To: Design
From: Engineering manager
Subject: Kick-off, egg-shaped digital kitchen timer

Our kitchenware buyers want a small digital countdown timer in the shape of an egg. It is for home cooks who work with wet hands and with something else to watch. It stands on the worktop, and the cook picks it up and sets it in one hand. We plan 100,000 a year, to sell at about $15, so the factory cost must stay under $4, packed.

What it must do:

- Count down from up to 99 min 59 s, and be within 1 s over that time.
- Have separate keys for minutes, seconds and start/stop. Each works with no more than 2 N, and survives a 10 N press anywhere on it.
- Show digits at least 9 mm high, none of them hidden from a standing cook who looks down at up to 50 degrees.
- Sound for a minute, or until silenced, at 60 dB or more at 1 m.

Limits:

- At most 65 mm across and 80 mm high, so that a small hand closes round it.
- At most 65 g with its power source.
- Ordinary cylindrical household cells to IEC sizes. No button cells, because small children are about. A set lasts a year at three alarms a day. Cells are changed without tools, and one put in backwards does no harm.
- Wet fingers, splashes and a damp cloth. It need not survive immersion.
- It stands upright on a 10 degree slope. If it topples on the worktop, the battery compartment stays shut.

Materials, processes, suppliers and the inner layout are yours to choose. Please show me the choices that hold the cost down, and say openly where the small egg shape makes you give something up.

**Design reasoning**

**What the hand and the eye ask for**

The timer is set in the hand, so the keys may sit where a thumb and finger fall: minutes and seconds under the display, start on the crown. The load cases are a 2 N working press, a 10 N hard press that may land on one end of a key, and the cell thrown against its door in a topple.

The eye settles the display's lean. I sink the display in a recess with a brow over it. The brow's lip stands about 8.3 mm in front of the glass, 10.8 mm above the display's reference point, and the 10 mm digits end at 2.4 mm. If the display leans back 15 degrees, an eye 50 degrees up looks 35 degrees off square, and the brow hides the glass down to 10.8 - 8.3 × tan 35° = 5.0 mm. The digits are clear by 2.6 mm. An upright display under the same brow would be hidden down to 0.9 mm, which cuts the digits. So it leans 15 degrees, and I measure everything from its plane.

**One cell, and the egg round it**

The controller, the glass and the sounder want 3 V. Two AAA cells would give that directly. But the timer without a cell comes to about 43.5 g, and two AAAs at 11.5 g each make 66.5 g, over the limit. One AA of about 23 g comes to the same. One AAA makes 55 g, so I take it, with a small step-up converter on the main board.

The cell lies across the egg, low behind the board. Its trough is 49.6 mm long. The trough's outermost corner is 26.7 mm from the egg's axis, at a height where the skin is at 27.9 mm, which leaves a wall of 1.2 mm. So 56 mm is about the smallest diameter that works. With 70 mm of height there is room for recess and keys one above another, and for the sounder above the cell.

A sleeping timer should draw about 20 microamperes from the cell. 1 Ah / 0.02 mA is 50,000 hours, so I leave out a power switch. A year of sleep takes 0.18 Ah. Three one-minute alarms a day sound for 18 hours a year, so the other 0.82 Ah would allow them 45 mA, less what counting takes.

**Where to part an egg**

The obvious seam is level, round the belly. But then the mould opens upwards, and the recess, the window and the lower keys all need slides. At a $4 cost I want none. I part the egg front from back instead, close to its widest line, and draw the shells square to the display. Recess, window, screw posts and lower key openings then all lie along the draw.

The crown key's opening leans 30 degrees from the draw, yet it also needs no slide: one half of the mould forms its upper side and the other its lower side. The base belongs to the rear shell, and the front shell laps 1.5 mm over it, so the joint underneath is covered. A lip 1 mm thick and 2 mm high lines up the shells with 0.1 mm of play.

Shells, door, keys and the support behind the display are injection-moulded ABS: tough enough for a worktop, easily coloured, and cheap at this volume.

**Three keys, two directions**

Each key is a hollow cap with a flange behind the shell and a stem that carries a silicone dome. At rest the dome is squeezed 0.4 mm, so the key doesn't rattle. After 0.6 mm a carbon pill in the dome closes a gold-plated comb on the board. I expect the skirt to buckle at about 1.5 N.

At 1.5 mm two feet on the key reach the board and protect the rubber. They also settle the off-centre press. The flange edge where a rocking key pivots is at least as far from the dome as the foot that lands, so the middle has sunk at least half of 1.5 mm, or 0.75 mm, and the contact has closed. The outer foot of each lower key overhangs the board's edge a little and bears on about 1.5 mm². A 10 N press on the key's tip, beyond the foot, levers the load on it to about 12 N. It then sees 12 / 1.5 = 8 MPa, which is little for ABS.

All three keys could share one board if the crown key travelled parallel to the others. But a thumb on the crown pushes downwards, so that key travels 45 degrees above level. It needs its own small board, square to its travel, and two leads. That board snaps into the LCD support, which passes the thrust on to the main board. Of 10 N, 10 × sin 30° = 5 N runs along the main board, and two 2 mm pegs take it at 5 / 6.3 = 0.8 MPa.

**The stack behind the window**

A flat 0.5 mm polycarbonate lens, die-cut with a tape border, sticks to the 0.8 mm bezel and closes the window against splashes. A moulded lens would need a tool of its own for no gain. The LCD sticks to the lens. A bought elastomeric strip, 9.9 mm high in a gap of 8.6 mm, is squeezed 13% and joins glass to board without solder. Foam carries the glass's opposite edge.

The main board is 1.6 mm FR4 on four screws. A thinner one would save about a gram, but the strip would bow it away from the domes. A rib of the rear shell stands 0.2 mm behind it at the lower keys.

**Time and sound**

A plain RC clock of 1% would be a minute out over the longest count. A 20 ppm crystal is out by 6,000 × 0.00002 = 0.12 s. Its 32,768 Hz divided by 16 gives a 2,048 Hz tone.

The sounder is a 20 mm piezo disc, glued over a chamber in the rear shell. Seven 1.4 mm holes have 10.8 mm² of area and about 2.9 mm of effective length. With some 2.4 cm³ behind them the chamber resonates near 2.1 kHz, close to the tone.

**Getting at the cell**

The door's toe goes under the shell and the door swings shut onto a moulded spring latch, so there is no loose spring and no tool. A scoop beside the cell lets in a fingertip. Two nickel-plated steel contacts, one with a coil spring, sit in slots. Ribs before the positive contact let only the cell's nub through, so a reversed cell stops 0.4 mm short.

**Order of assembly**

The front shell lies face down. The keys go in with their domes, then lens, LCD, the support with its small board and foam, the strip, and the main board with four screws. The rear shell gets its disc and contacts, and the contacts' tails are bent over. Six leads are soldered to the main board's open back, the shells close, and four more screws go in. All eight are 2 × 8 mm thread-forming screws, with 2.1 to 2.3 diameters of full thread. Cell and door come last.

**Check against the brief**

- Size: met, about 56.5 mm across over the lower keys, and 70 mm high.
- Mass: met at 55 g. The 42 g entered in the specification is usual for such timers, and I miss it by 13 g.
- Digits: met, 10 mm high and clear of the brow at 50 degrees.
- Count and accuracy: the accuracy is met by calculation, at 0.12 s. The counting range is to be tested.
- Key force of 2 N: to be tested.
- 10 N press: the keys' feet hold by calculation. The boards and the crown key's support are to be tested.
- Alarm of 60 dB for a minute: to be tested.
- Cell: met for type, tool-free change and reversal. The year's life isn't shown yet: it rests on the estimated sleeping current, and the step-up circuit wants a first sample, on which to measure the currents while sleeping, counting and sounding.
- Splashes: the window is taped all round, but the keys have open gaps of 0.2 mm. To be tested. If water reaches the boards that way, the keys need a seal, which isn't in the model.
- Slope of 10 degrees: met. The flat is about 23 mm across, so even with the centre of mass 3 mm off the axis it could lie 8.7 / tan 10° = 49 mm up, and it is well below that.
- Topple: to be tested.
- Cost: not costed, so the $4 is open until parts, assembly and packing are priced. Moulds without slides, the flat lens, one cell and a strip in place of soldered display pins serve it. Eight screws, three separate domes and the second board work against it.

Two more trade-offs are mine. Standing on the worktop, the timer tips or slides at an estimated 0.3 N along a key's travel, so it has to be set in the hand. Only a press on the crown aimed down at the base works while it stands. And the walls thin from 1.5 mm to between 0.8 and 1.2 mm at the bezel, the recess, the groove and the cell bay, so filling and sink marks need watching there.

design.py (build123d, millimetres) builds the pieces and their assembly, and ends with product, the parts list, where each made piece names the folder of its shop programs. Its other words: bodies: what moves as one, the first standing still; joins: how the copies of a body hold; joints: a tree, each at 0 in the pose drawn; stops: copies that meet at the end of a range; springs: their two ends; cables: drawn only; order: each copy with the way it comes from, and how far; show: about six seconds of the product at work; set: formed after fitting; yearly: how many are made in a year; spec: the ratings, loads, sizes and flows of such a product; turn: leaves its place by turning.

FILE: design.py
"""Egg-shaped digital kitchen timer with three keys, an LCD, a piezo sounder and one AAA cell."""
from functools import cache
from math import cos, radians, sin, tan

from build123d import *


# Egg: two half ellipses meet at the belly, and the floor cuts the lower one
HEIGHT, BELLY, HEEL, BASE_BLEND = 70, 30, 34, 5
RADIUS = 28  # the same from front to back

# Shells, door and main board share the display's frame: y runs up the display, z out of it
LEAN, FACE_HEIGHT = 15, 36
FACE = Location((0, 0, FACE_HEIGHT), (90 - LEAN, 0, 0))
FLOOR = Plane(FACE.inverse())
SIDES = (-1, 1)
THROUGH, WIDE = 30, 100  # a depth and a width that pass the egg's skin

# Walls, drafts and fits of the mouldings
WALL, THIN, RIB = 1.5, 1.2, 1
DRAFT, BORE_DRAFT, SHUT_OFF = 1, 0.6, 3
FIT, PLAY, ROOM, CORNER = 0.1, 0.2, 0.3, 0.5
SEAM = Plane(Location((0, 0, -0.5), (6, 0, 0)))  # the shells part close to the egg's widest line
LIP, BASE_R = 2, 13  # stepped lip; the base belongs to the rear shell
LAP, LAP_R = 1.5, 35.6  # the front shell laps over the base; the lap's back is an arc along the draw

# Face
WINDOW, WINDOW_Y = (27.4, 18.6, 2), -0.3  # width, height, corner
RECESS_Z, RECESS_H, BEZEL = 19.5, 9, 0.8
BEVELS = [(14.6, 22), (10.3, 35), (9.8, 82)]  # sides, sill and brow: foot from the middle, slope from the floor
FLOOR_BLEND, BROW_BLEND, RIM_BLEND = 3, 0.8, 1.6
OVAL_X, OVAL_Y, OVAL_SWEEP, GROOVE = 21.1, 27.2, 272, 1.2
DIP_X, DIP_Y, DIP_R, DIP_DEPTH = 16, -19.3, 2, 0.1

# Keys: each has its origin over its dome, on the face where its flange rests
WEDGE_ARCS = [(-26.7, 21), (-17.9, 90)]  # apex and radius of the lower and the upper edge
WEDGE_CORNER, WEDGE_PROUD, WEDGE_BLEND, BRIDGE = 0.7, 0.9, 0.4, 1.4
WEDGE_X, WEDGE_Y, WEDGE_Z = 6.3, -22, 13
MINUTE, SECOND = (Pos(side * WEDGE_X, WEDGE_Y, WEDGE_Z) for side in SIDES)
START_ARCS = [(-6.5, 9.2), (5.8, 23)]
START_CORNER, START_PROUD, START_BLEND, START_LEAN = 2.2, 1.8, 0.7, 45
START = Rot(LEAN - START_LEAN, 0, 0) * Pos(0, 9, 25.6)
FLANGE, FLANGE_T, COLLAR_H, KEY_H = 0.5, 1, 11, 14
KEY_RISE, PRELOAD = 4.5, 0.4  # seat above the board, squeeze of the dome at rest
TRAVEL, STROKE = 0.6, 1.5  # until the pill lands, until the feet land: a key that rocks still closes
FOOT_D, WEDGE_FOOT, START_FOOT = 1.6, (5.1, 2.9), (8.3, 0)
STEM_D, STEM_END, STEM_GRIP = 2, -2, 0.5
DOME_SKIRT = [(1.5, 1.9), (1.9, 1.9), (2.6, 1.1), (2.6, 0), (4.5, 0), (4.5, 1.3), (2.9, 1.3), (2.2, 2.1)]  # r, z
PILL_D, PILL_T, VENT_W, VENT_H = 3, 0.5, 1, 0.3

# Boards
BOARD_Z, BOARD_T, BOARD_CORNER = WEDGE_Z - KEY_RISE, 1.6, 2
BOARD_ARMS = [(41, -18.5, 10), (22.6, -27, 0), (28, 0, 16), (14, 0, 23)]  # width, bottom, top
BACKSTOP_L, BACKSTOP_Y = 16, -21
TOP_W, TOP_H = 22, 10
CELL_PAD, PIEZO_PAD, START_PAD, TOP_PAD = (18.5, -5), (1.4, 13), (8, 13), (8.5, 3)  # the right one of each pair

# Display stack
LCD_W, LCD_H, GLASS, LEDGE = 31, 24, 1.1, 2.4  # each half is 0.7 glass with its polariser
LENS_T = 0.5
LENS_Z = RECESS_Z - BEZEL - LENS_T
LCD_Y, LCD_Z = -1.5, LENS_Z - GLASS  # z of the face that carries the contacts
ZEBRA_L, ZEBRA_T, ZEBRA_H = 26, 2, 9.9  # free size; squeezed by 13%
ZEBRA_Y = LCD_Y - (LCD_H - ZEBRA_T) / 2
POCKET_Z, BAR, SUPPORT_H = 10.5, 2, LCD_Z - GLASS - ROOM - BOARD_Z
FOAM_L, FOAM_W, FOAM_H, FOAM_GAP = 26, 3, 3, 2  # squeezed by a third
FOAM_Y, FOAM_Z = LCD_Y + (LCD_H - FOAM_W) / 2, LCD_Z - GLASS - FOAM_GAP
RAMP_X, RAMP_Y, RAMP_W, RAMP_L, NEST_FLARE = 4, 17, 2.4, 14, 33
PEGS, PEG_D, PEG_H = [(side * RAMP_X, 19.5) for side in SIDES], 2, 1.5
CLIP_T, CLIP_L, CLIP_W, CLIP_H = 1.4, 11, 2.5, 1.5  # two spring arms hold the top board
CLIP_X, CLIP_Y = TOP_W / 2 + ROOM + CLIP_T / 2, 15.5
CLIP = [(FIT, FIT), (-0.5, FIT), (-0.5, 0.4), (0.7, 2.4), (0.7, -10), (0.25, -10)]  # x, z from the board's end

# Thread-forming screws and their posts
SCREW_D, SCREW_L, HEAD_D, HEAD_H, POINT_L, POINT_ANGLE = 2, 8, 3.8, 1.6, 1.6, 50
PILOT, CLEAR, POST_D, WELL_D = 1.6, 2.5, 4.2, 4.4
LEAD_IN = 0.6  # below it, 2.1 to 2.3 diameters of full thread engage
BOARD_POSTS = [(side * x, y, BOARD_Z) for x, y in ((18, 7), (17, -15.5)) for side in SIDES]
CASE_POSTS = [(side * x, y, z) for x, y, z in ((16.5, 13.5, BOARD_Z - BOARD_T - PLAY), (14, -25.5, 4)) for side in SIDES]

# Bay for an IEC LR03 (AAA) cell of 10.5 x 44.5 at most, with its contacts
CELL_D, CELL_L, NUB_D, NUB_H = 10.3, 44.3, 3.7, 1.2
CELL_Y, CELL_Z, DECK_Z, BAY_TOP = -6, -7, -10, 0.5
SCOOP_W, SCOOP_L = 18, 15  # from the cell's axis: a fingertip gets beside and under it
TROUGH_L, TROUGH_W, SLOT, THROAT = 49.6, 11, 0.6, 8
TROUGH_Z = CELL_Z + TROUGH_W / 2
PLATE_W, PLATE_H, PLATE_T = TROUGH_W - ROOM, 8.2, 0.4
PLATE_X = TROUGH_L / 2 - PLATE_T
DIMPLE_R, DIMPLE_TOP, DIMPLE_H = 1.5, 0.6, 0.8  # reached by the shortest nub of 0.8, not by a flat end
TAIL_W, TAIL_L, EYE_D, EYE_Y = 3, 11.5, 1.2, 10
BEND_Y, BEND_R, BEND_ANGLE = TROUGH_W / 2 + THIN - SLOT, 0.5, 60
BEND_L = radians(BEND_ANGLE) * (BEND_R + PLATE_T / 2)
BENT = Location((0, BEND_Y, BEND_R), (BEND_ANGLE, 0, 0)) * Pos(0, -BEND_Y - BEND_L, -BEND_R)  # where the tail's end goes
SPRING_D, SPRING_WIRE, SPRING_FREE = 3.9, 0.4, 6.5  # bears within the LR03's flat contact of 4.3
SPRING_L = 2 * PLATE_X - DIMPLE_H - CELL_L

# Door: its toe goes under the shell, and it swings shut until the V-spring's barb is under the catch
PIVOT, SWING, DOOR_GAP = (0, BAY_TOP + RIB, -29), 24, 0.15
KEEPER_X, KEEPER_T, LATCH_W, THUMB_W, THUMB_Y, THUMB_Z = 16, 0.9, 10, 12, -23, -25
NOTCHES, NOTCH_L = [(0, 0, -24), (0, -20.7, -17.5)], 4  # in the bay's walls, for the toe and the latch
CATCH, BARB = (THUMB_Y, THUMB_Z + THIN + PLAY), 0.7  # y, z
TOE_Y, TOE_LEAD = 3.7, 1
TOE = [(1.9, -30), (2, -26.3), (TOE_Y, -25.8), (TOE_Y, -24.9), (0.6, -24.9), (0.4, -30)]  # y, z
LATCH_GAP = [(5.7, -7), (4.9, 7.3), (4, 7.3), (2.3, 3.9), (1.7, -7)]  # the V's inside, from the catch
LATCH_BACK = [(0.1, -7), (0, 0), (-BARB, BARB / 2), (-BARB, BARB), (3.3, 8.5), (6.1, 8.5), (6.9, -7)]  # and its outside

# Sounder
PIEZO_D, PIEZO_T, BRASS_T, CERAMIC_D, PIEZO_Y, PIEZO_Z = 20, 0.22, 0.1, 14, 15.5, -11
CHAMBER_D, SOUND_HOLE, SOUND_RING = 18.6, 1.4, 6


@cache
def egg(inset=0):
    """The solid egg, or what lies so far under its skin."""
    with BuildPart() as body:
        with BuildSketch(Plane.YZ) as profile:
            with BuildLine():
                Spline([((RADIUS - inset) * sin(radians(a)),
                         BELLY + ((HEIGHT - BELLY if abs(a) < 90 else HEEL) - inset) * cos(radians(a)))
                        for a in range(-180, 181, 15)])
            make_face()
            with Locations((0, inset)):
                Rectangle(WIDE, WIDE, align=Align.MIN, mode=Mode.INTERSECT)
            fillet(profile.vertices().sort_by(Axis.X)[-1], BASE_BLEND - inset)
        revolve(axis=Axis.Z)
    return FACE.inverse() * body.part


def on_skin(x, y, lift=0):
    point, normal = max(egg().find_intersection_points(Axis((x, y, 0), (0, 0, 1))), key=lambda hit: hit[0].Z)
    return point + normal * lift


def rear_side(play=0):
    """All that lies behind the seam, and the base."""
    with BuildPart() as body:
        with BuildSketch(SEAM):
            Rectangle(2 * WIDE, 2 * WIDE)
        with BuildSketch(FLOOR.offset(WALL)):
            Circle(BASE_R + play)
        extrude(amount=-WIDE)
    return body.part


def recess(grow=0, sink=0):
    with BuildPart() as body:  # the hollow round the window: four bevels, blended into the floor and into each other
        for rise in (0, RECESS_H):
            side, sill, brow = (foot + grow + rise / tan(radians(slope)) for foot, slope in BEVELS)
            with BuildSketch(Pos(0, (brow - sill) / 2, RECESS_Z - sink + rise)):
                Rectangle(2 * side, sill + brow)
        loft(ruled=True)
        fillet(body.edges().sort_by(Axis.Z)[:-4] - body.faces().sort_by(Axis.Y)[-1].edges(), FLOOR_BLEND + sink)
        fillet(body.faces().sort_by(Axis.Y)[-1].edges().sort_by(Axis.Z)[:-1], BROW_BLEND + sink)
    return body.part


def almond(arcs, corner, grow, left=-RADIUS):
    """The room between a lower and an upper arc, to the right of `left`, with round corners."""
    with BuildSketch() as outline:
        with Locations((left - grow, 0)):
            Rectangle(WIDE, WIDE, align=(Align.MIN, Align.CENTER))
        for side, (apex, radius) in zip(SIDES, arcs):
            with Locations(Location((0, apex - side * radius), -side * 90)):
                Circle(radius + grow, mode=Mode.INTERSECT)
        fillet(outline.vertices(), max(corner + grow, CORNER))
    return outline.sketch


def wedge_outline(grow=0, left=BRIDGE / 2):
    return Pos(-WEDGE_X, -WEDGE_Y) * almond(WEDGE_ARCS, WEDGE_CORNER, grow, left)


def start_outline(grow=0):
    return almond(START_ARCS, START_CORNER, grow)


def front_fittings():
    with BuildPart() as fittings:  # roots of ribs and posts are left sharp in both shells
        with BuildSketch(FLOOR):  # lap that lies on the base and shuts its joint
            Circle(RADIUS)
            Circle(BASE_R - LAP, mode=Mode.SUBTRACT)
        extrude(amount=BASE_BLEND)
        with BuildSketch(Plane.XY.offset(-LIP)):
            Circle(LAP_R)
        extrude(amount=THROUGH, taper=DRAFT, mode=Mode.SUBTRACT)
        add(recess(THIN, BEZEL))
        with BuildSketch(Pos(0, LCD_Y, POCKET_Z)):  # walls of the LCD pocket
            RectangleRounded(LCD_W + 2 * (PLAY + THIN), LCD_H + 2 * (PLAY + THIN), THIN)
        extrude(amount=THROUGH, taper=-DRAFT)
        # Collars guide the keys; the leaning one is filled out along the draw
        loft([SECOND * Pos(Z=z) * wedge_outline(wall, -RADIUS) for z, wall in ((0, RIB), (COLLAR_H, THIN))])
        extrude(START * start_outline(RIB - FIT), COLLAR_H)
        loft([Pos(Z=z) * START * start_outline(wall) for z, wall in ((0, RIB), (COLLAR_H, THIN))])
        with BuildSketch(*map(Pos, BOARD_POSTS + CASE_POSTS)):  # screw posts, cored down to the wall
            Circle(POST_D / 2)
        extrude(amount=THROUGH, taper=-DRAFT)
        with BuildSketch(*map(Pos, BOARD_POSTS + CASE_POSTS)):
            Circle(PILOT / 2)
        extrude(amount=THROUGH, taper=BORE_DRAFT, mode=Mode.SUBTRACT)
        add(egg(THIN), mode=Mode.INTERSECT)
    return fittings.part


def make_front_shell():
    with BuildPart() as shell:
        add(egg())
        add(recess(), mode=Mode.SUBTRACT)
        skin = shell.faces().sort_by(SortBy.AREA)[-1]
        fillet(skin.edges().filter_by_position(Axis.Z, RECESS_Z, THROUGH), RIM_BLEND)
        with BuildLine() as oval:  # groove round the face, with crisp lips
            angles = [radians(OVAL_SWEEP * k / 16) for k in range(8, -9, -1)]
            Spline([on_skin(OVAL_X * sin(a), OVAL_Y * cos(a)) for a in angles])
        with BuildSketch(Plane(oval.line @ 0, (0, 0, 1), oval.line % 0)):
            SlotCenterPoint((GROOVE, 0), (0, 0), GROOVE)
        sweep(mode=Mode.SUBTRACT)
        with BuildLine() as dip:  # shallow dip along the top of the wedge keys
            left, right = (on_skin(side * DIP_X, DIP_Y, DIP_R + FIT) for side in SIDES)
            ThreePointArc(left, on_skin(0, WEDGE_ARCS[1][0], DIP_R - DIP_DEPTH), right)
        with BuildSketch(dip.line ^ 0):
            Circle(DIP_R)
        sweep(mode=Mode.SUBTRACT)
        add([rear_side(FIT), egg(WALL) - front_fittings()], mode=Mode.SUBTRACT)
        split(egg(RIB), SEAM.offset(LIP + PLAY), Keep.BOTTOM, mode=Mode.SUBTRACT)  # rebate for the lip
        with BuildSketch(Pos(0, LCD_Y, RECESS_Z - BEZEL)):  # pocket for lens and LCD, open for the support's arms
            Rectangle(LCD_W + 2 * PLAY, LCD_H + 2 * PLAY)
            with Locations((0, LCD_H / 2)):
                Rectangle(2 * (CLIP_X + CORNER) + CLIP_T, 2 * BAR)
        extrude(amount=BOARD_Z - RECESS_Z, taper=-DRAFT, mode=Mode.SUBTRACT)
        with BuildSketch(Pos(0, WINDOW_Y, RECESS_Z)):
            RectangleRounded(*WINDOW)
        extrude(amount=BEZEL, both=True, mode=Mode.SUBTRACT)
        opening = extrude(SECOND * wedge_outline(), KEY_H, taper=BORE_DRAFT, mode=Mode.SUBTRACT)
        mirror(opening, Plane.YZ, mode=Mode.SUBTRACT)
        extrude(START * start_outline(), KEY_H, taper=BORE_DRAFT, mode=Mode.SUBTRACT)
        with Locations(*BOARD_POSTS, *CASE_POSTS):  # lead-ins for the screws
            Hole((SCREW_D + PLAY) / 2, LEAD_IN)
    return shell.part


def bay(wall=0, floor=0):
    with BuildPart() as room:  # its lower wall is the arc on which the door swings
        with BuildSketch(Pos(0, BAY_TOP + wall, DECK_Z + floor)):
            Rectangle(WIDE, WIDE, align=(Align.CENTER, Align.MAX))
        extrude(amount=-THROUGH, taper=-DRAFT)
        with Locations(PIVOT):
            Cylinder(SWING + wall, 2 * THROUGH, rotation=(0, 90, 0), mode=Mode.INTERSECT)
    return room.part


def bay_notches():
    with BuildPart() as notches:
        with BuildSketch(*map(Pos, NOTCHES)):
            Rectangle(LATCH_W + 2 * PLAY, NOTCH_L)
        extrude(amount=-THROUGH, taper=-SHUT_OFF)
    return notches.part


def rear_hollows(wall=0, floor=0):
    with BuildPart() as hollows:  # bay, thumb recess, finger scoop, trough and screw wells, or their walls
        add(bay(wall, floor))
        with BuildSketch(Pos(0, THUMB_Y, THUMB_Z + floor)):
            Rectangle(THUMB_W + 2 * wall, THUMB_W)
        with BuildSketch(Pos(0, CELL_Y - SCOOP_L / 2, TROUGH_Z + floor)):
            RectangleRounded(SCOOP_W + 2 * wall, SCOOP_L + 2 * wall, BAR + wall)
        with BuildSketch(Pos(0, CELL_Y, TROUGH_Z + floor)):
            Rectangle(TROUGH_L + 6 * wall, TROUGH_W + 2 * wall)
        with BuildSketch(*(Pos(x, y, z - THIN + floor) for x, y, z in CASE_POSTS)):
            Circle(WELL_D / 2 + wall)
        extrude(amount=-THROUGH, taper=-DRAFT)
    return hollows.part


def rear_fittings():
    with BuildPart() as fittings:
        with BuildSketch(Pos(0, PIEZO_Y, PIEZO_Z)):  # the disc is glued on the sound chamber's rim
            Circle(CHAMBER_D / 2 + THIN)
        with BuildSketch(Pos(0, PIEZO_Y, PIEZO_Z + RIB)):  # ribs centre it, and tie in the wells
            Rectangle(2 * CASE_POSTS[1][0], RIB)
            Rectangle(RIB, PIEZO_D + 2 * THIN)
        with BuildSketch(Pos(0, BACKSTOP_Y, BOARD_Z - BOARD_T - PLAY)):  # backs the board behind its keys
            Rectangle(BACKSTOP_L, RIB)
        extrude(amount=-THROUGH, taper=-DRAFT)
        with Locations((0, PIEZO_Y, PIEZO_Z + RIB)):
            Hole(PIEZO_D / 2 + PLAY, RIB)
        with BuildSketch(Pos(0, PIEZO_Y, PIEZO_Z)):
            Circle(CHAMBER_D / 2)
        extrude(amount=-THROUGH, taper=DRAFT, mode=Mode.SUBTRACT)
        add(rear_hollows(RIB, THIN))
        add(egg(THIN), mode=Mode.INTERSECT)
    return fittings.part


def make_rear_shell():
    with BuildPart() as shell:
        split(egg(RIB + FIT), SEAM.offset(LIP), Keep.BOTTOM, mode=Mode.ADD)  # lip, drafted inside
        mouth = section(egg(2 * RIB + FIT), SEAM.offset(LIP))
        loft([mouth, Pos(Z=-THROUGH) * mouth.scale(0.98)], mode=Mode.SUBTRACT)
        add((egg() & rear_side()) - egg(WALL))
        add(rear_fittings())
        add([rear_hollows(), bay_notches()], mode=Mode.SUBTRACT)
        with BuildSketch(Pos(0, CELL_Y, DECK_Z)):  # ribs form the contacts' slots, and stop a reversed cell
            with GridLocations(TROUGH_L - 2 * SLOT - RIB, THROAT + 2 * RIB, 2, 2):
                Rectangle(RIB, 2 * RIB)
        extrude(amount=TROUGH_Z - DECK_Z, taper=-BORE_DRAFT)
        with Locations(*CASE_POSTS):
            Hole(CLEAR / 2, WALL)
        with BuildSketch(Pos(0, CELL_Y, TROUGH_Z)):  # windows for the contacts' tails
            with GridLocations(TROUGH_L - RIB, 0, 2, 1):
                Rectangle(RIB, TAIL_W + RIB)
        extrude(amount=THIN, mode=Mode.SUBTRACT)
        with BuildSketch(Pos(0, PIEZO_Y, PIEZO_Z)):  # seven holes tune the chamber to 2.1 kHz
            Circle(SOUND_HOLE / 2)
            with PolarLocations(SOUND_RING / 2, 6):
                Circle(SOUND_HOLE / 2)
        extrude(amount=-THROUGH, mode=Mode.SUBTRACT)
    return shell.part


def door_fittings():
    with BuildPart() as fittings:
        with BuildSketch(Plane.YZ) as profile:  # toe and latch: a thumb frees it with 6 N, a pull seats it
            with Locations(CATCH):
                Polygon(LATCH_GAP + LATCH_BACK, align=None)
            fillet(profile.vertices().group_by(Axis.Y)[-2], CORNER)
            fillet(profile.vertices().group_by(Axis.Y)[-1], CORNER + THIN)
            Polygon(TOE, align=None)
        extrude(amount=LATCH_W, both=True)
        with BuildSketch(Pos(0, TOE_Y, -THROUGH)) as plan:  # cut corners lead the toe into its notch
            Rectangle(LATCH_W + PLAY, WIDE, align=(Align.CENTER, Align.MAX))
            chamfer(plan.vertices(), TOE_LEAD)
        extrude(amount=THROUGH, taper=DRAFT, mode=Mode.INTERSECT)
    return fittings.part


def make_door():
    with BuildPart() as door:
        with BuildSketch(Plane.XY.offset(DECK_Z)):  # two ribs stand on the deck and keep the cell in
            with GridLocations(2 * KEEPER_X, 0, 2, 1):
                Rectangle(KEEPER_T, WIDE)
        extrude(amount=-THROUGH, taper=-BORE_DRAFT)
        with Locations((0, CELL_Y - TROUGH_W / 2, CELL_Z - TROUGH_W / 2)):
            Box(WIDE, WIDE, WIDE, align=(Align.CENTER, Align.MIN, Align.MIN), mode=Mode.SUBTRACT)
        add(egg(-WALL) - egg(WALL))
        add(bay(-DOOR_GAP), mode=Mode.INTERSECT)
        with Locations((0, THUMB_Y, THUMB_Z)):  # room for the latch to bend
            Box(THUMB_W, THUMB_W, WIDE, mode=Mode.SUBTRACT)
        add(door_fittings())
        add(egg(), mode=Mode.INTERSECT)
    return door.part


def key_hollow(outline, seat, proud, wall):
    with BuildPart() as hollow:  # keys are cored out from behind
        extrude(Pos(Z=-FLANGE_T) * outline(-PLAY - wall), KEY_H, taper=BORE_DRAFT)
        add(seat.inverse() * egg(wall + PLAY - proud), mode=Mode.INTERSECT)
        fillet(hollow.faces().sort_by(Axis.Z)[-1].edges(), THIN / 4)
    return hollow.part


def key(outline, seat, proud, blend, foot):
    """A hollow cap whose top follows the egg."""
    with BuildPart() as cap:
        extrude(outline(-PLAY), KEY_H, taper=BORE_DRAFT)
        extrude(outline(FLANGE), -FLANGE_T)  # flange
        add(key_hollow(outline, seat, proud, THIN), mode=Mode.SUBTRACT)
        with BuildSketch(Plane.XY.offset(STEM_END)):  # stem that carries the dome
            Circle(STEM_D / 2)
        extrude(amount=KEY_H, taper=-DRAFT)
        chamfer(cap.edges().sort_by(Axis.Z)[0], ROOM)
        with BuildSketch(Plane.XY.offset(-FLANGE_T)):  # two feet take a hard push off the dome
            with Locations(foot, -Vector(foot)):
                Circle(FOOT_D / 2)
        extrude(amount=FLANGE_T + STROKE - KEY_RISE, taper=BORE_DRAFT)
        add(seat.inverse() * egg(-proud), mode=Mode.INTERSECT)
        top = cap.part.faces_intersected_by_axis(Axis.Z).sort_by(Axis.Z)[-1]
        fillet(top.edges(), blend)
    return cap.part


def make_start_key():
    return key(start_outline, START, START_PROUD, START_BLEND, START_FOOT)


def make_second_key():
    return key(wedge_outline, SECOND, WEDGE_PROUD, WEDGE_BLEND, WEDGE_FOOT)


def make_minute_key():
    return mirror(make_second_key(), Plane.YZ)


def make_dome():
    roof, seat, socket = PRELOAD + TRAVEL + PILL_T, PRELOAD + KEY_RISE, (STEM_D - STEM_GRIP) / 2
    top = seat - FLANGE_T
    with BuildPart() as dome:  # 60 Shore A: the skirt buckles at 1.5 N, and the pill lands at 1 N
        with BuildSketch(Plane.XZ):
            Polygon((0, roof), (PILL_D / 2, roof), *DOME_SKIRT, (DOME_SKIRT[-1][0], top), (0, top), align=None)
        revolve(axis=Axis.Z)
        with Locations((0, 0, seat)):
            Hole(socket, -STEM_END)
        Box(VENT_W, WIDE, 2 * VENT_H, mode=Mode.SUBTRACT)  # air vent under the foot
    return dome.part

def make_support():
    top_board = Pos(Z=-BOARD_Z) * START * Pos(Z=-KEY_RISE)
    with BuildPart() as support:  # frame behind the LCD, notched for the zebra strip
        with BuildSketch() as outline:
            with Locations((0, LCD_Y)):
                Rectangle(LCD_W, LCD_H)
            with Locations((0, ZEBRA_Y)):
                Rectangle(ZEBRA_L + 2 * PLAY, ZEBRA_T + 2 * PLAY, mode=Mode.SUBTRACT)
            with Locations(*((side * RAMP_X, RAMP_Y) for side in SIDES)):
                Rectangle(RAMP_W, RAMP_L)
            with Locations(*((side * CLIP_X, CLIP_Y) for side in SIDES)):
                Rectangle(CLIP_T, CLIP_L)
            fillet(outline.vertices(), CORNER)
        extrude(amount=SUPPORT_H, taper=DRAFT)
        with BuildSketch(Pos(0, LCD_Y + (ZEBRA_T + BAR - FOAM_W) / 2)):
            RectangleRounded(LCD_W - 2 * WALL, LCD_H - ZEBRA_T - BAR - FOAM_W, BAR / 2)
        extrude(amount=SUPPORT_H, taper=-DRAFT, mode=Mode.SUBTRACT)
        with BuildSketch(Pos(0, FOAM_Y, FOAM_Z - BOARD_Z)):  # rebate for the foam
            Rectangle(FOAM_L + 2 * PLAY, FOAM_W + BAR)
        extrude(amount=FOAM_H, mode=Mode.SUBTRACT)
        with BuildSketch(top_board * Pos(Z=-BOARD_T)):  # the top board lies in a nest in the two ramps
            Rectangle(2 * (RAMP_X + RAMP_W), TOP_H + PLAY)
        extrude(amount=KEY_RISE, taper=-NEST_FLARE, mode=Mode.SUBTRACT)
        with BuildSketch(Pos(top_board.position) * Rot(90, 0, 0)):  # the arms' barbs snap over its ends
            with Locations((TOP_W / 2, 0)):
                Polygon(CLIP, align=None)
        mirror(extrude(amount=CLIP_W, dir=Plane(top_board).y_dir), Plane.YZ)
        split(bisect_by=Plane(top_board).offset(CLIP_H), keep=Keep.BOTTOM)
        split(bisect_by=Plane.XY)
        with BuildSketch(*map(Pos, PEGS)):  # pegs pass the start key's thrust into the main board
            Circle(PEG_D / 2)
        extrude(amount=-PEG_H, taper=DRAFT)
    return support.part


def make_main_board():
    with BuildPart() as board:  # a cross between the case posts; the upper wells back its wider arm
        with BuildSketch() as outline:
            for width, bottom, top in BOARD_ARMS:
                with Locations((0, (bottom + top) / 2)):
                    Rectangle(width, top - bottom)
            fillet(outline.vertices(), BOARD_CORNER)
            with Locations(*PEGS, *((x, y) for x, y, _ in BOARD_POSTS)):
                Circle(CLEAR / 2, mode=Mode.SUBTRACT)
        extrude(amount=BOARD_T)
    return board.part


def slab(width, height, thickness):
    with BuildPart() as body:
        with BuildSketch():
            RectangleRounded(width, height, CORNER)
        extrude(amount=thickness)
    return body.part


def make_top_board():
    return slab(TOP_W, TOP_H, BOARD_T)


def make_lens():
    return slab(LCD_W, LCD_H, LENS_T)


def make_foam():
    return slab(FOAM_L, FOAM_W, FOAM_H)


def dimple(inset=0):
    with BuildPart() as cone:
        with Locations((0, 0, DIMPLE_H / 2)):
            Cone(DIMPLE_R - inset, DIMPLE_TOP - inset, DIMPLE_H)
    return cone.part


def contact_blank():
    with BuildPart() as plate:  # plate with a solder tail; its dimple meets the cell or centres the spring
        with BuildSketch() as outline:
            with Locations((0, (TROUGH_W - PLATE_H) / 2)):
                Rectangle(PLATE_W, PLATE_H)
            Rectangle(TAIL_W, TAIL_L, align=(Align.CENTER, Align.MIN))
            fillet(outline.vertices(), CORNER)
            with Locations((0, EYE_Y)):
                Circle(EYE_D / 2, mode=Mode.SUBTRACT)
        extrude(amount=-PLATE_T)
        add(dimple())
        add(Pos(Z=-PLATE_T) * dimple(FIT), mode=Mode.SUBTRACT)
    return plate.part


def make_contact():
    with BuildPart() as plate:  # once the plate is in its slot, its tail is bent over behind the trough
        split(contact_blank(), Plane.ZX.offset(BEND_Y), Keep.BOTTOM, mode=Mode.ADD)
        revolve(plate.faces().sort_by(Axis.Y)[-1], Axis((0, BEND_Y, BEND_R), (1, 0, 0)), BEND_ANGLE)
        add(BENT * split(contact_blank(), Plane.ZX.offset(BEND_Y + BEND_L), mode=Mode.PRIVATE))
    return plate.part


def make_spring():
    with BuildPart() as spring:  # the coil's envelope at its fitted length
        with BuildSketch():
            Circle(SPRING_D / 2)
            Circle(SPRING_D / 2 - SPRING_WIRE, mode=Mode.SUBTRACT)
        extrude(amount=SPRING_L)
    return spring.part


def make_zebra():
    with BuildPart() as zebra:
        Box(ZEBRA_L, ZEBRA_T, ZEBRA_H)
    return zebra.part


def make_lcd():
    with BuildPart() as lcd:
        with Locations((0, 0, GLASS / 2)):
            Box(LCD_W, LCD_H, GLASS)
        with Locations((0, LEDGE / 2, -GLASS / 2)):
            Box(LCD_W, LCD_H - LEDGE, GLASS)
    return lcd.part


def discs(*steps):
    """Round steps, each a diameter and a length from z = 0."""
    with BuildPart() as body:
        for diameter, height in steps:
            with BuildSketch():
                Circle(diameter / 2)
            extrude(amount=height)
    return body.part


def make_pill():
    return discs((PILL_D, PILL_T))


def make_piezo():
    return discs((PIEZO_D, BRASS_T), (CERAMIC_D, PIEZO_T))


def make_cell():
    with BuildPart() as cell:
        add(discs((CELL_D, CELL_L - NUB_H), (NUB_D, CELL_L)))
        chamfer(cell.edges().filter_by(GeomType.CIRCLE).group_by(SortBy.RADIUS)[-1], CORNER)
    return cell.part


def make_screw():
    with BuildPart() as screw:  # thread and cross recess left off
        add(discs((HEAD_D, HEAD_H), (SCREW_D, POINT_L - SCREW_L)))
        fillet(screw.edges().sort_by(Axis.Z)[-1], HEAD_H / 2)
        extrude(screw.faces().sort_by(Axis.Z)[0], POINT_L, taper=POINT_ANGLE / 2)
    return screw.part


if __name__ == "__main__":
    dome, pill, contact, screw = make_dome(), make_pill(), make_contact(), make_screw()
    along_cell = FACE * Pos(0, CELL_Y, CELL_Z) * Rot(90, 90, 0)
    # Domes, zebra strip and foam keep their free size, and reach into what squeezes them
    assembly = Compound(children=[
        FACE * make_front_shell(),  # Front shell-1
        FACE * make_rear_shell(),  # Rear shell-1
        FACE * make_door(),  # Battery door-1
        FACE * MINUTE * make_minute_key(),  # Minute key-1
        FACE * SECOND * make_second_key(),  # Second key-1
        FACE * START * make_start_key(),  # Start key-1
        *[FACE * seat * Pos(Z=-PRELOAD - KEY_RISE) * dome for seat in (MINUTE, SECOND, START)],  # Key dome
        *[FACE * seat * Pos(Z=TRAVEL - KEY_RISE) * pill for seat in (MINUTE, SECOND, START)],  # Carbon pill
        FACE * Pos(0, LCD_Y, LENS_Z) * make_lens(),  # Lens-1
        FACE * Pos(0, LCD_Y, LCD_Z) * make_lcd(),  # LCD-1
        FACE * Pos(0, ZEBRA_Y, (BOARD_Z + LCD_Z) / 2) * make_zebra(),  # Zebra strip-1
        FACE * Pos(0, FOAM_Y, FOAM_Z) * make_foam(),  # Foam pad-1
        FACE * Pos(Z=BOARD_Z) * make_support(),  # LCD support-1
        FACE * Pos(Z=BOARD_Z - BOARD_T) * make_main_board(),  # Main board-1
        FACE * START * Pos(Z=-KEY_RISE - BOARD_T) * make_top_board(),  # Top board-1
        FACE * Pos(0, PIEZO_Y, PIEZO_Z) * make_piezo(),  # Piezo disc-1
        *[along_cell * Rot(0, turn, 0) * Pos(Z=-PLATE_X) * contact for turn in (0, 180)],  # Contact plate
        along_cell * Pos(Z=-PLATE_X) * make_spring(),  # Cell spring-1
        along_cell * Pos(Z=SPRING_L - PLATE_X) * make_cell(),  # Cell-1
        *[FACE * Location((x, y, z - BOARD_T), (180, 0, 0)) * screw for x, y, z in BOARD_POSTS],  # Screw
        *[FACE * Location((x, y, z - THIN), (180, 0, 0)) * screw for x, y, z in CASE_POSTS],  # Screw
    ])


def at(x, y, z, seat=Location()):
    return list((FACE * seat * Pos(x, y, z)).position)


def way(z, seat=Location()):
    return list(Plane(FACE * seat).z_dir * z)


def put(*copies, side=way(-1)):
    return {"put": list(copies), "from": side, "travel": 40}


def leads(side, colour, piezo_x, piezo_z):
    """One side's wires from cell, disc and top board: each lies in a loop, and ends in the back of the main board."""
    eye = (BENT * Pos(Y=EYE_Y + EYE_D / 2)).position
    inward, outward = [-side, 0, 0], [side, 0, 0]
    runs = [(CELL_PAD, at(side * (PLATE_X - eye.Z), CELL_Y, CELL_Z + eye.Y), inward, at(side * 6, -18, 3), outward),
            (PIEZO_PAD, at(piezo_x, PIEZO_Y, PIEZO_Z + piezo_z), FRONT, at(side * 6, 26, -4), outward),
            (START_PAD, at(side * TOP_PAD[0], TOP_PAD[1], -KEY_RISE - BOARD_T, START), BACK, at(side * 10, 21, 3), BACK)]
    return [{"d": 0.8, "finish": f"{colour} plastic",
             "through": [["case", start, leaves], ["case", loop, turns], ["case", at(side * x, y, BOARD_Z - BOARD_T), FRONT]]}
            for (x, y), start, leaves, loop, turns in runs]


KEYS = [(1, "minute", "Minute key-1", MINUTE, "Main board-1"),
        (2, "second", "Second key-1", SECOND, "Main board-1"),
        (3, "start", "Start key-1", START, "Top board-1")]
FRONT, BACK = way(1), way(-1)
WHITE, GREEN = "#e9edec plastic", "#b4e2a2 plastic"

product = {
    "name": "Egg-shaped digital kitchen timer",
    "yearly": 100000,
    "pieces": {
        "Front shell": {"folder": "front_shell", "material": "ABS", "finish": WHITE},
        "Rear shell": {"folder": "rear_shell", "material": "ABS", "finish": WHITE},
        "Battery door": {"folder": "door", "material": "ABS", "finish": WHITE},
        "Minute key": {"folder": "minute_key", "material": "ABS", "finish": GREEN},
        "Second key": {"folder": "second_key", "material": "ABS", "finish": GREEN},
        "Start key": {"folder": "start_key", "material": "ABS", "finish": GREEN},
        "LCD support": {"folder": "support", "material": "ABS", "finish": WHITE},
        "Key dome": {"folder": "dome", "material": "silicone", "finish": "light grey rubber"},
        "Foam pad": {"folder": "foam", "material": "foam", "finish": "black foam"},
        "Lens": {"folder": "lens", "material": "PC", "finish": "black clear"},  # see-through, with a smoke tint
        # Its converter steps the cell's 1.5 V up to 3 V for the controller, the glass and the disc
        "Main board": {"folder": "main_board", "material": "FR4", "finish": "green plastic"},
        "Top board": {"folder": "top_board", "material": "FR4", "finish": "green plastic"},
        "Contact plate": {"folder": "contact", "material": "steel DC01", "finish": "nickel", "set": True},
        "Cell spring": {"folder": "spring", "material": "spring steel", "finish": "nickel"},
        # The glass and the strip are cut to these sizes by their makers
        "LCD": {"bought": f"LCD glass {LCD_W} x {LCD_H}, four 10 mm digits low in the window, negative reflective, 3 V, "
                          "12 contacts, with a self-adhesive border",
                "material": "glass", "finish": "#050505 plastic", "grams": 2.9},
        "Zebra strip": {"bought": f"elastomeric connector {ZEBRA_L} x {ZEBRA_H} x {ZEBRA_T}",
                        "material": "silicone", "finish": "pink rubber", "grams": 0.5},
        "Carbon pill": {"bought": f"conductive silicone pill {PILL_D} x {PILL_T}",
                        "material": "silicone", "finish": "black rubber", "grams": 0.01},
        "Piezo disc": {"bought": f"piezo buzzer disc {PIEZO_D} x {PIEZO_T}, 30 Vpp",
                       "material": "brass", "finish": "brass", "grams": 0.4},
        "Cell": {"bought": "CELL AAA", "grams": 11.5},  # alkaline
        "Screw": {"bought": f"TAPPING {SCREW_D}x{SCREW_L}"},
    },
    # Only a dome's top and its pill follow the key; its foot stays on the board
    "bodies": {"case": ["Front shell-1"], **{name: [cap, f"Key dome-{n}", f"Carbon pill-{n}"] for n, name, cap, *_ in KEYS}},
    "joins": [
        *[[f"Key dome-{n}", cap, "press"] for n, _, cap, *_ in KEYS],  # stretched over the stem
        *[[f"Key dome-{n}", f"Carbon pill-{n}", "overmould"] for n, *_ in KEYS],
        *[[f"Contact plate-{n}", "Rear shell-1", "stake"] for n in (1, 2)],  # the tails are bent over
        ["Cell spring-1", "Contact plate-1", "solder"],
        ["Foam pad-1", "LCD support-1", "glue"],  # by its own adhesive
        ["Lens-1", "Front shell-1", "glue"],  # its border of transfer tape keeps splashes out of the window
        ["LCD-1", "Lens-1", "glue"],  # by its border, which keeps the polariser off the lens
        ["Piezo disc-1", "Rear shell-1", "glue"],
        ["Top board-1", "LCD support-1", "snap"],
        ["Battery door-1", "Rear shell-1", "snap"],
    ],
    # The contact closes at TRAVEL; from there to STROKE the pill stands still and the rubber gives
    "joints": [{"name": name, "type": "slide", "on": "case", "moves": name, "at": at(0, 0, 0, seat), "axis": way(-1, seat),
                "range": [0, STROKE]} for _, name, _, seat, _ in KEYS],
    "stops": [{"joint": name, "at": depth, "between": pair} for _, name, cap, _, board in KEYS
              for depth, pair in ((0, [cap, "Front shell-1"]), (STROKE, [cap, board]))],
    "springs": [{"copy": f"Key dome-{n}", "from": ["case", at(0, 0, -KEY_RISE, seat)], "to": [name, at(0, 0, -FLANGE_T, seat)]}
                for n, name, _, seat, _ in KEYS],
    "cables": leads(-1, "black", -8, BRASS_T) + leads(1, "red", 5, PIEZO_T),  # black on the brass, red on the ceramic
    "order": [
        {"put": ["Front shell-1"]},
        # Each dome is moulded over its pill, not put on it
        *[{"group": name, "steps": [{"put": [f"Carbon pill-{n}"]}, put(f"Key dome-{n}", side=way(1, seat)),
                                    put(cap, side=way(1, seat))]} for n, name, cap, seat, _ in KEYS],
        put("@minute"),
        put("@second"),
        {"put": ["@start"], "path": [way(-6, START), way(-40)]},
        put("Lens-1"),
        put("LCD-1"),
        # The top board has its two leads before it is snapped in
        {"group": "support", "steps": [{"put": ["LCD support-1"]}, put("Top board-1", side=way(1, START)),
                                       put("Foam pad-1", side=FRONT)]},
        put("@support"),
        put("Zebra strip-1"),
        put("Main board-1"),
        put("Screw-1", "Screw-2", "Screw-3", "Screw-4"),
        {"group": "back", "steps": [
            {"put": ["Rear shell-1"]},
            put("Piezo disc-1", side=FRONT),
            {"group": "minus contact", "steps": [{"put": ["Contact plate-1"]}, put("Cell spring-1", side=[1, 0, 0])]},
            put("@minus contact"),
            put("Contact plate-2")]},
        put("@back"),  # first the tails are bent, and the six leads soldered to the main board's back
        put("Screw-5", "Screw-6", "Screw-7", "Screw-8"),
        put("Cell-1"),
        put("Battery door-1") | {"turn": {"at": at(*PIVOT), "axis": [1, 0, 0], "angle": 45}},
    ],
    "show": [{"move": {name: depth}, "seconds": 0.5}
             for name in ("minute", "minute", "minute", "second", "second", "start") for depth in (TRAVEL + ROOM, 0)],
    "spec": {"size": [2 * RADIUS, 2 * RADIUS, HEIGHT], "volts": 1.5,
             "grams": 42,
             "work": [{"drive": name, "by": "finger", "out": name, "travel": STROKE} for _, name, *_ in KEYS],
             "loads": [{"joint": name, "newtons": 10} for _, name, *_ in KEYS]},
}
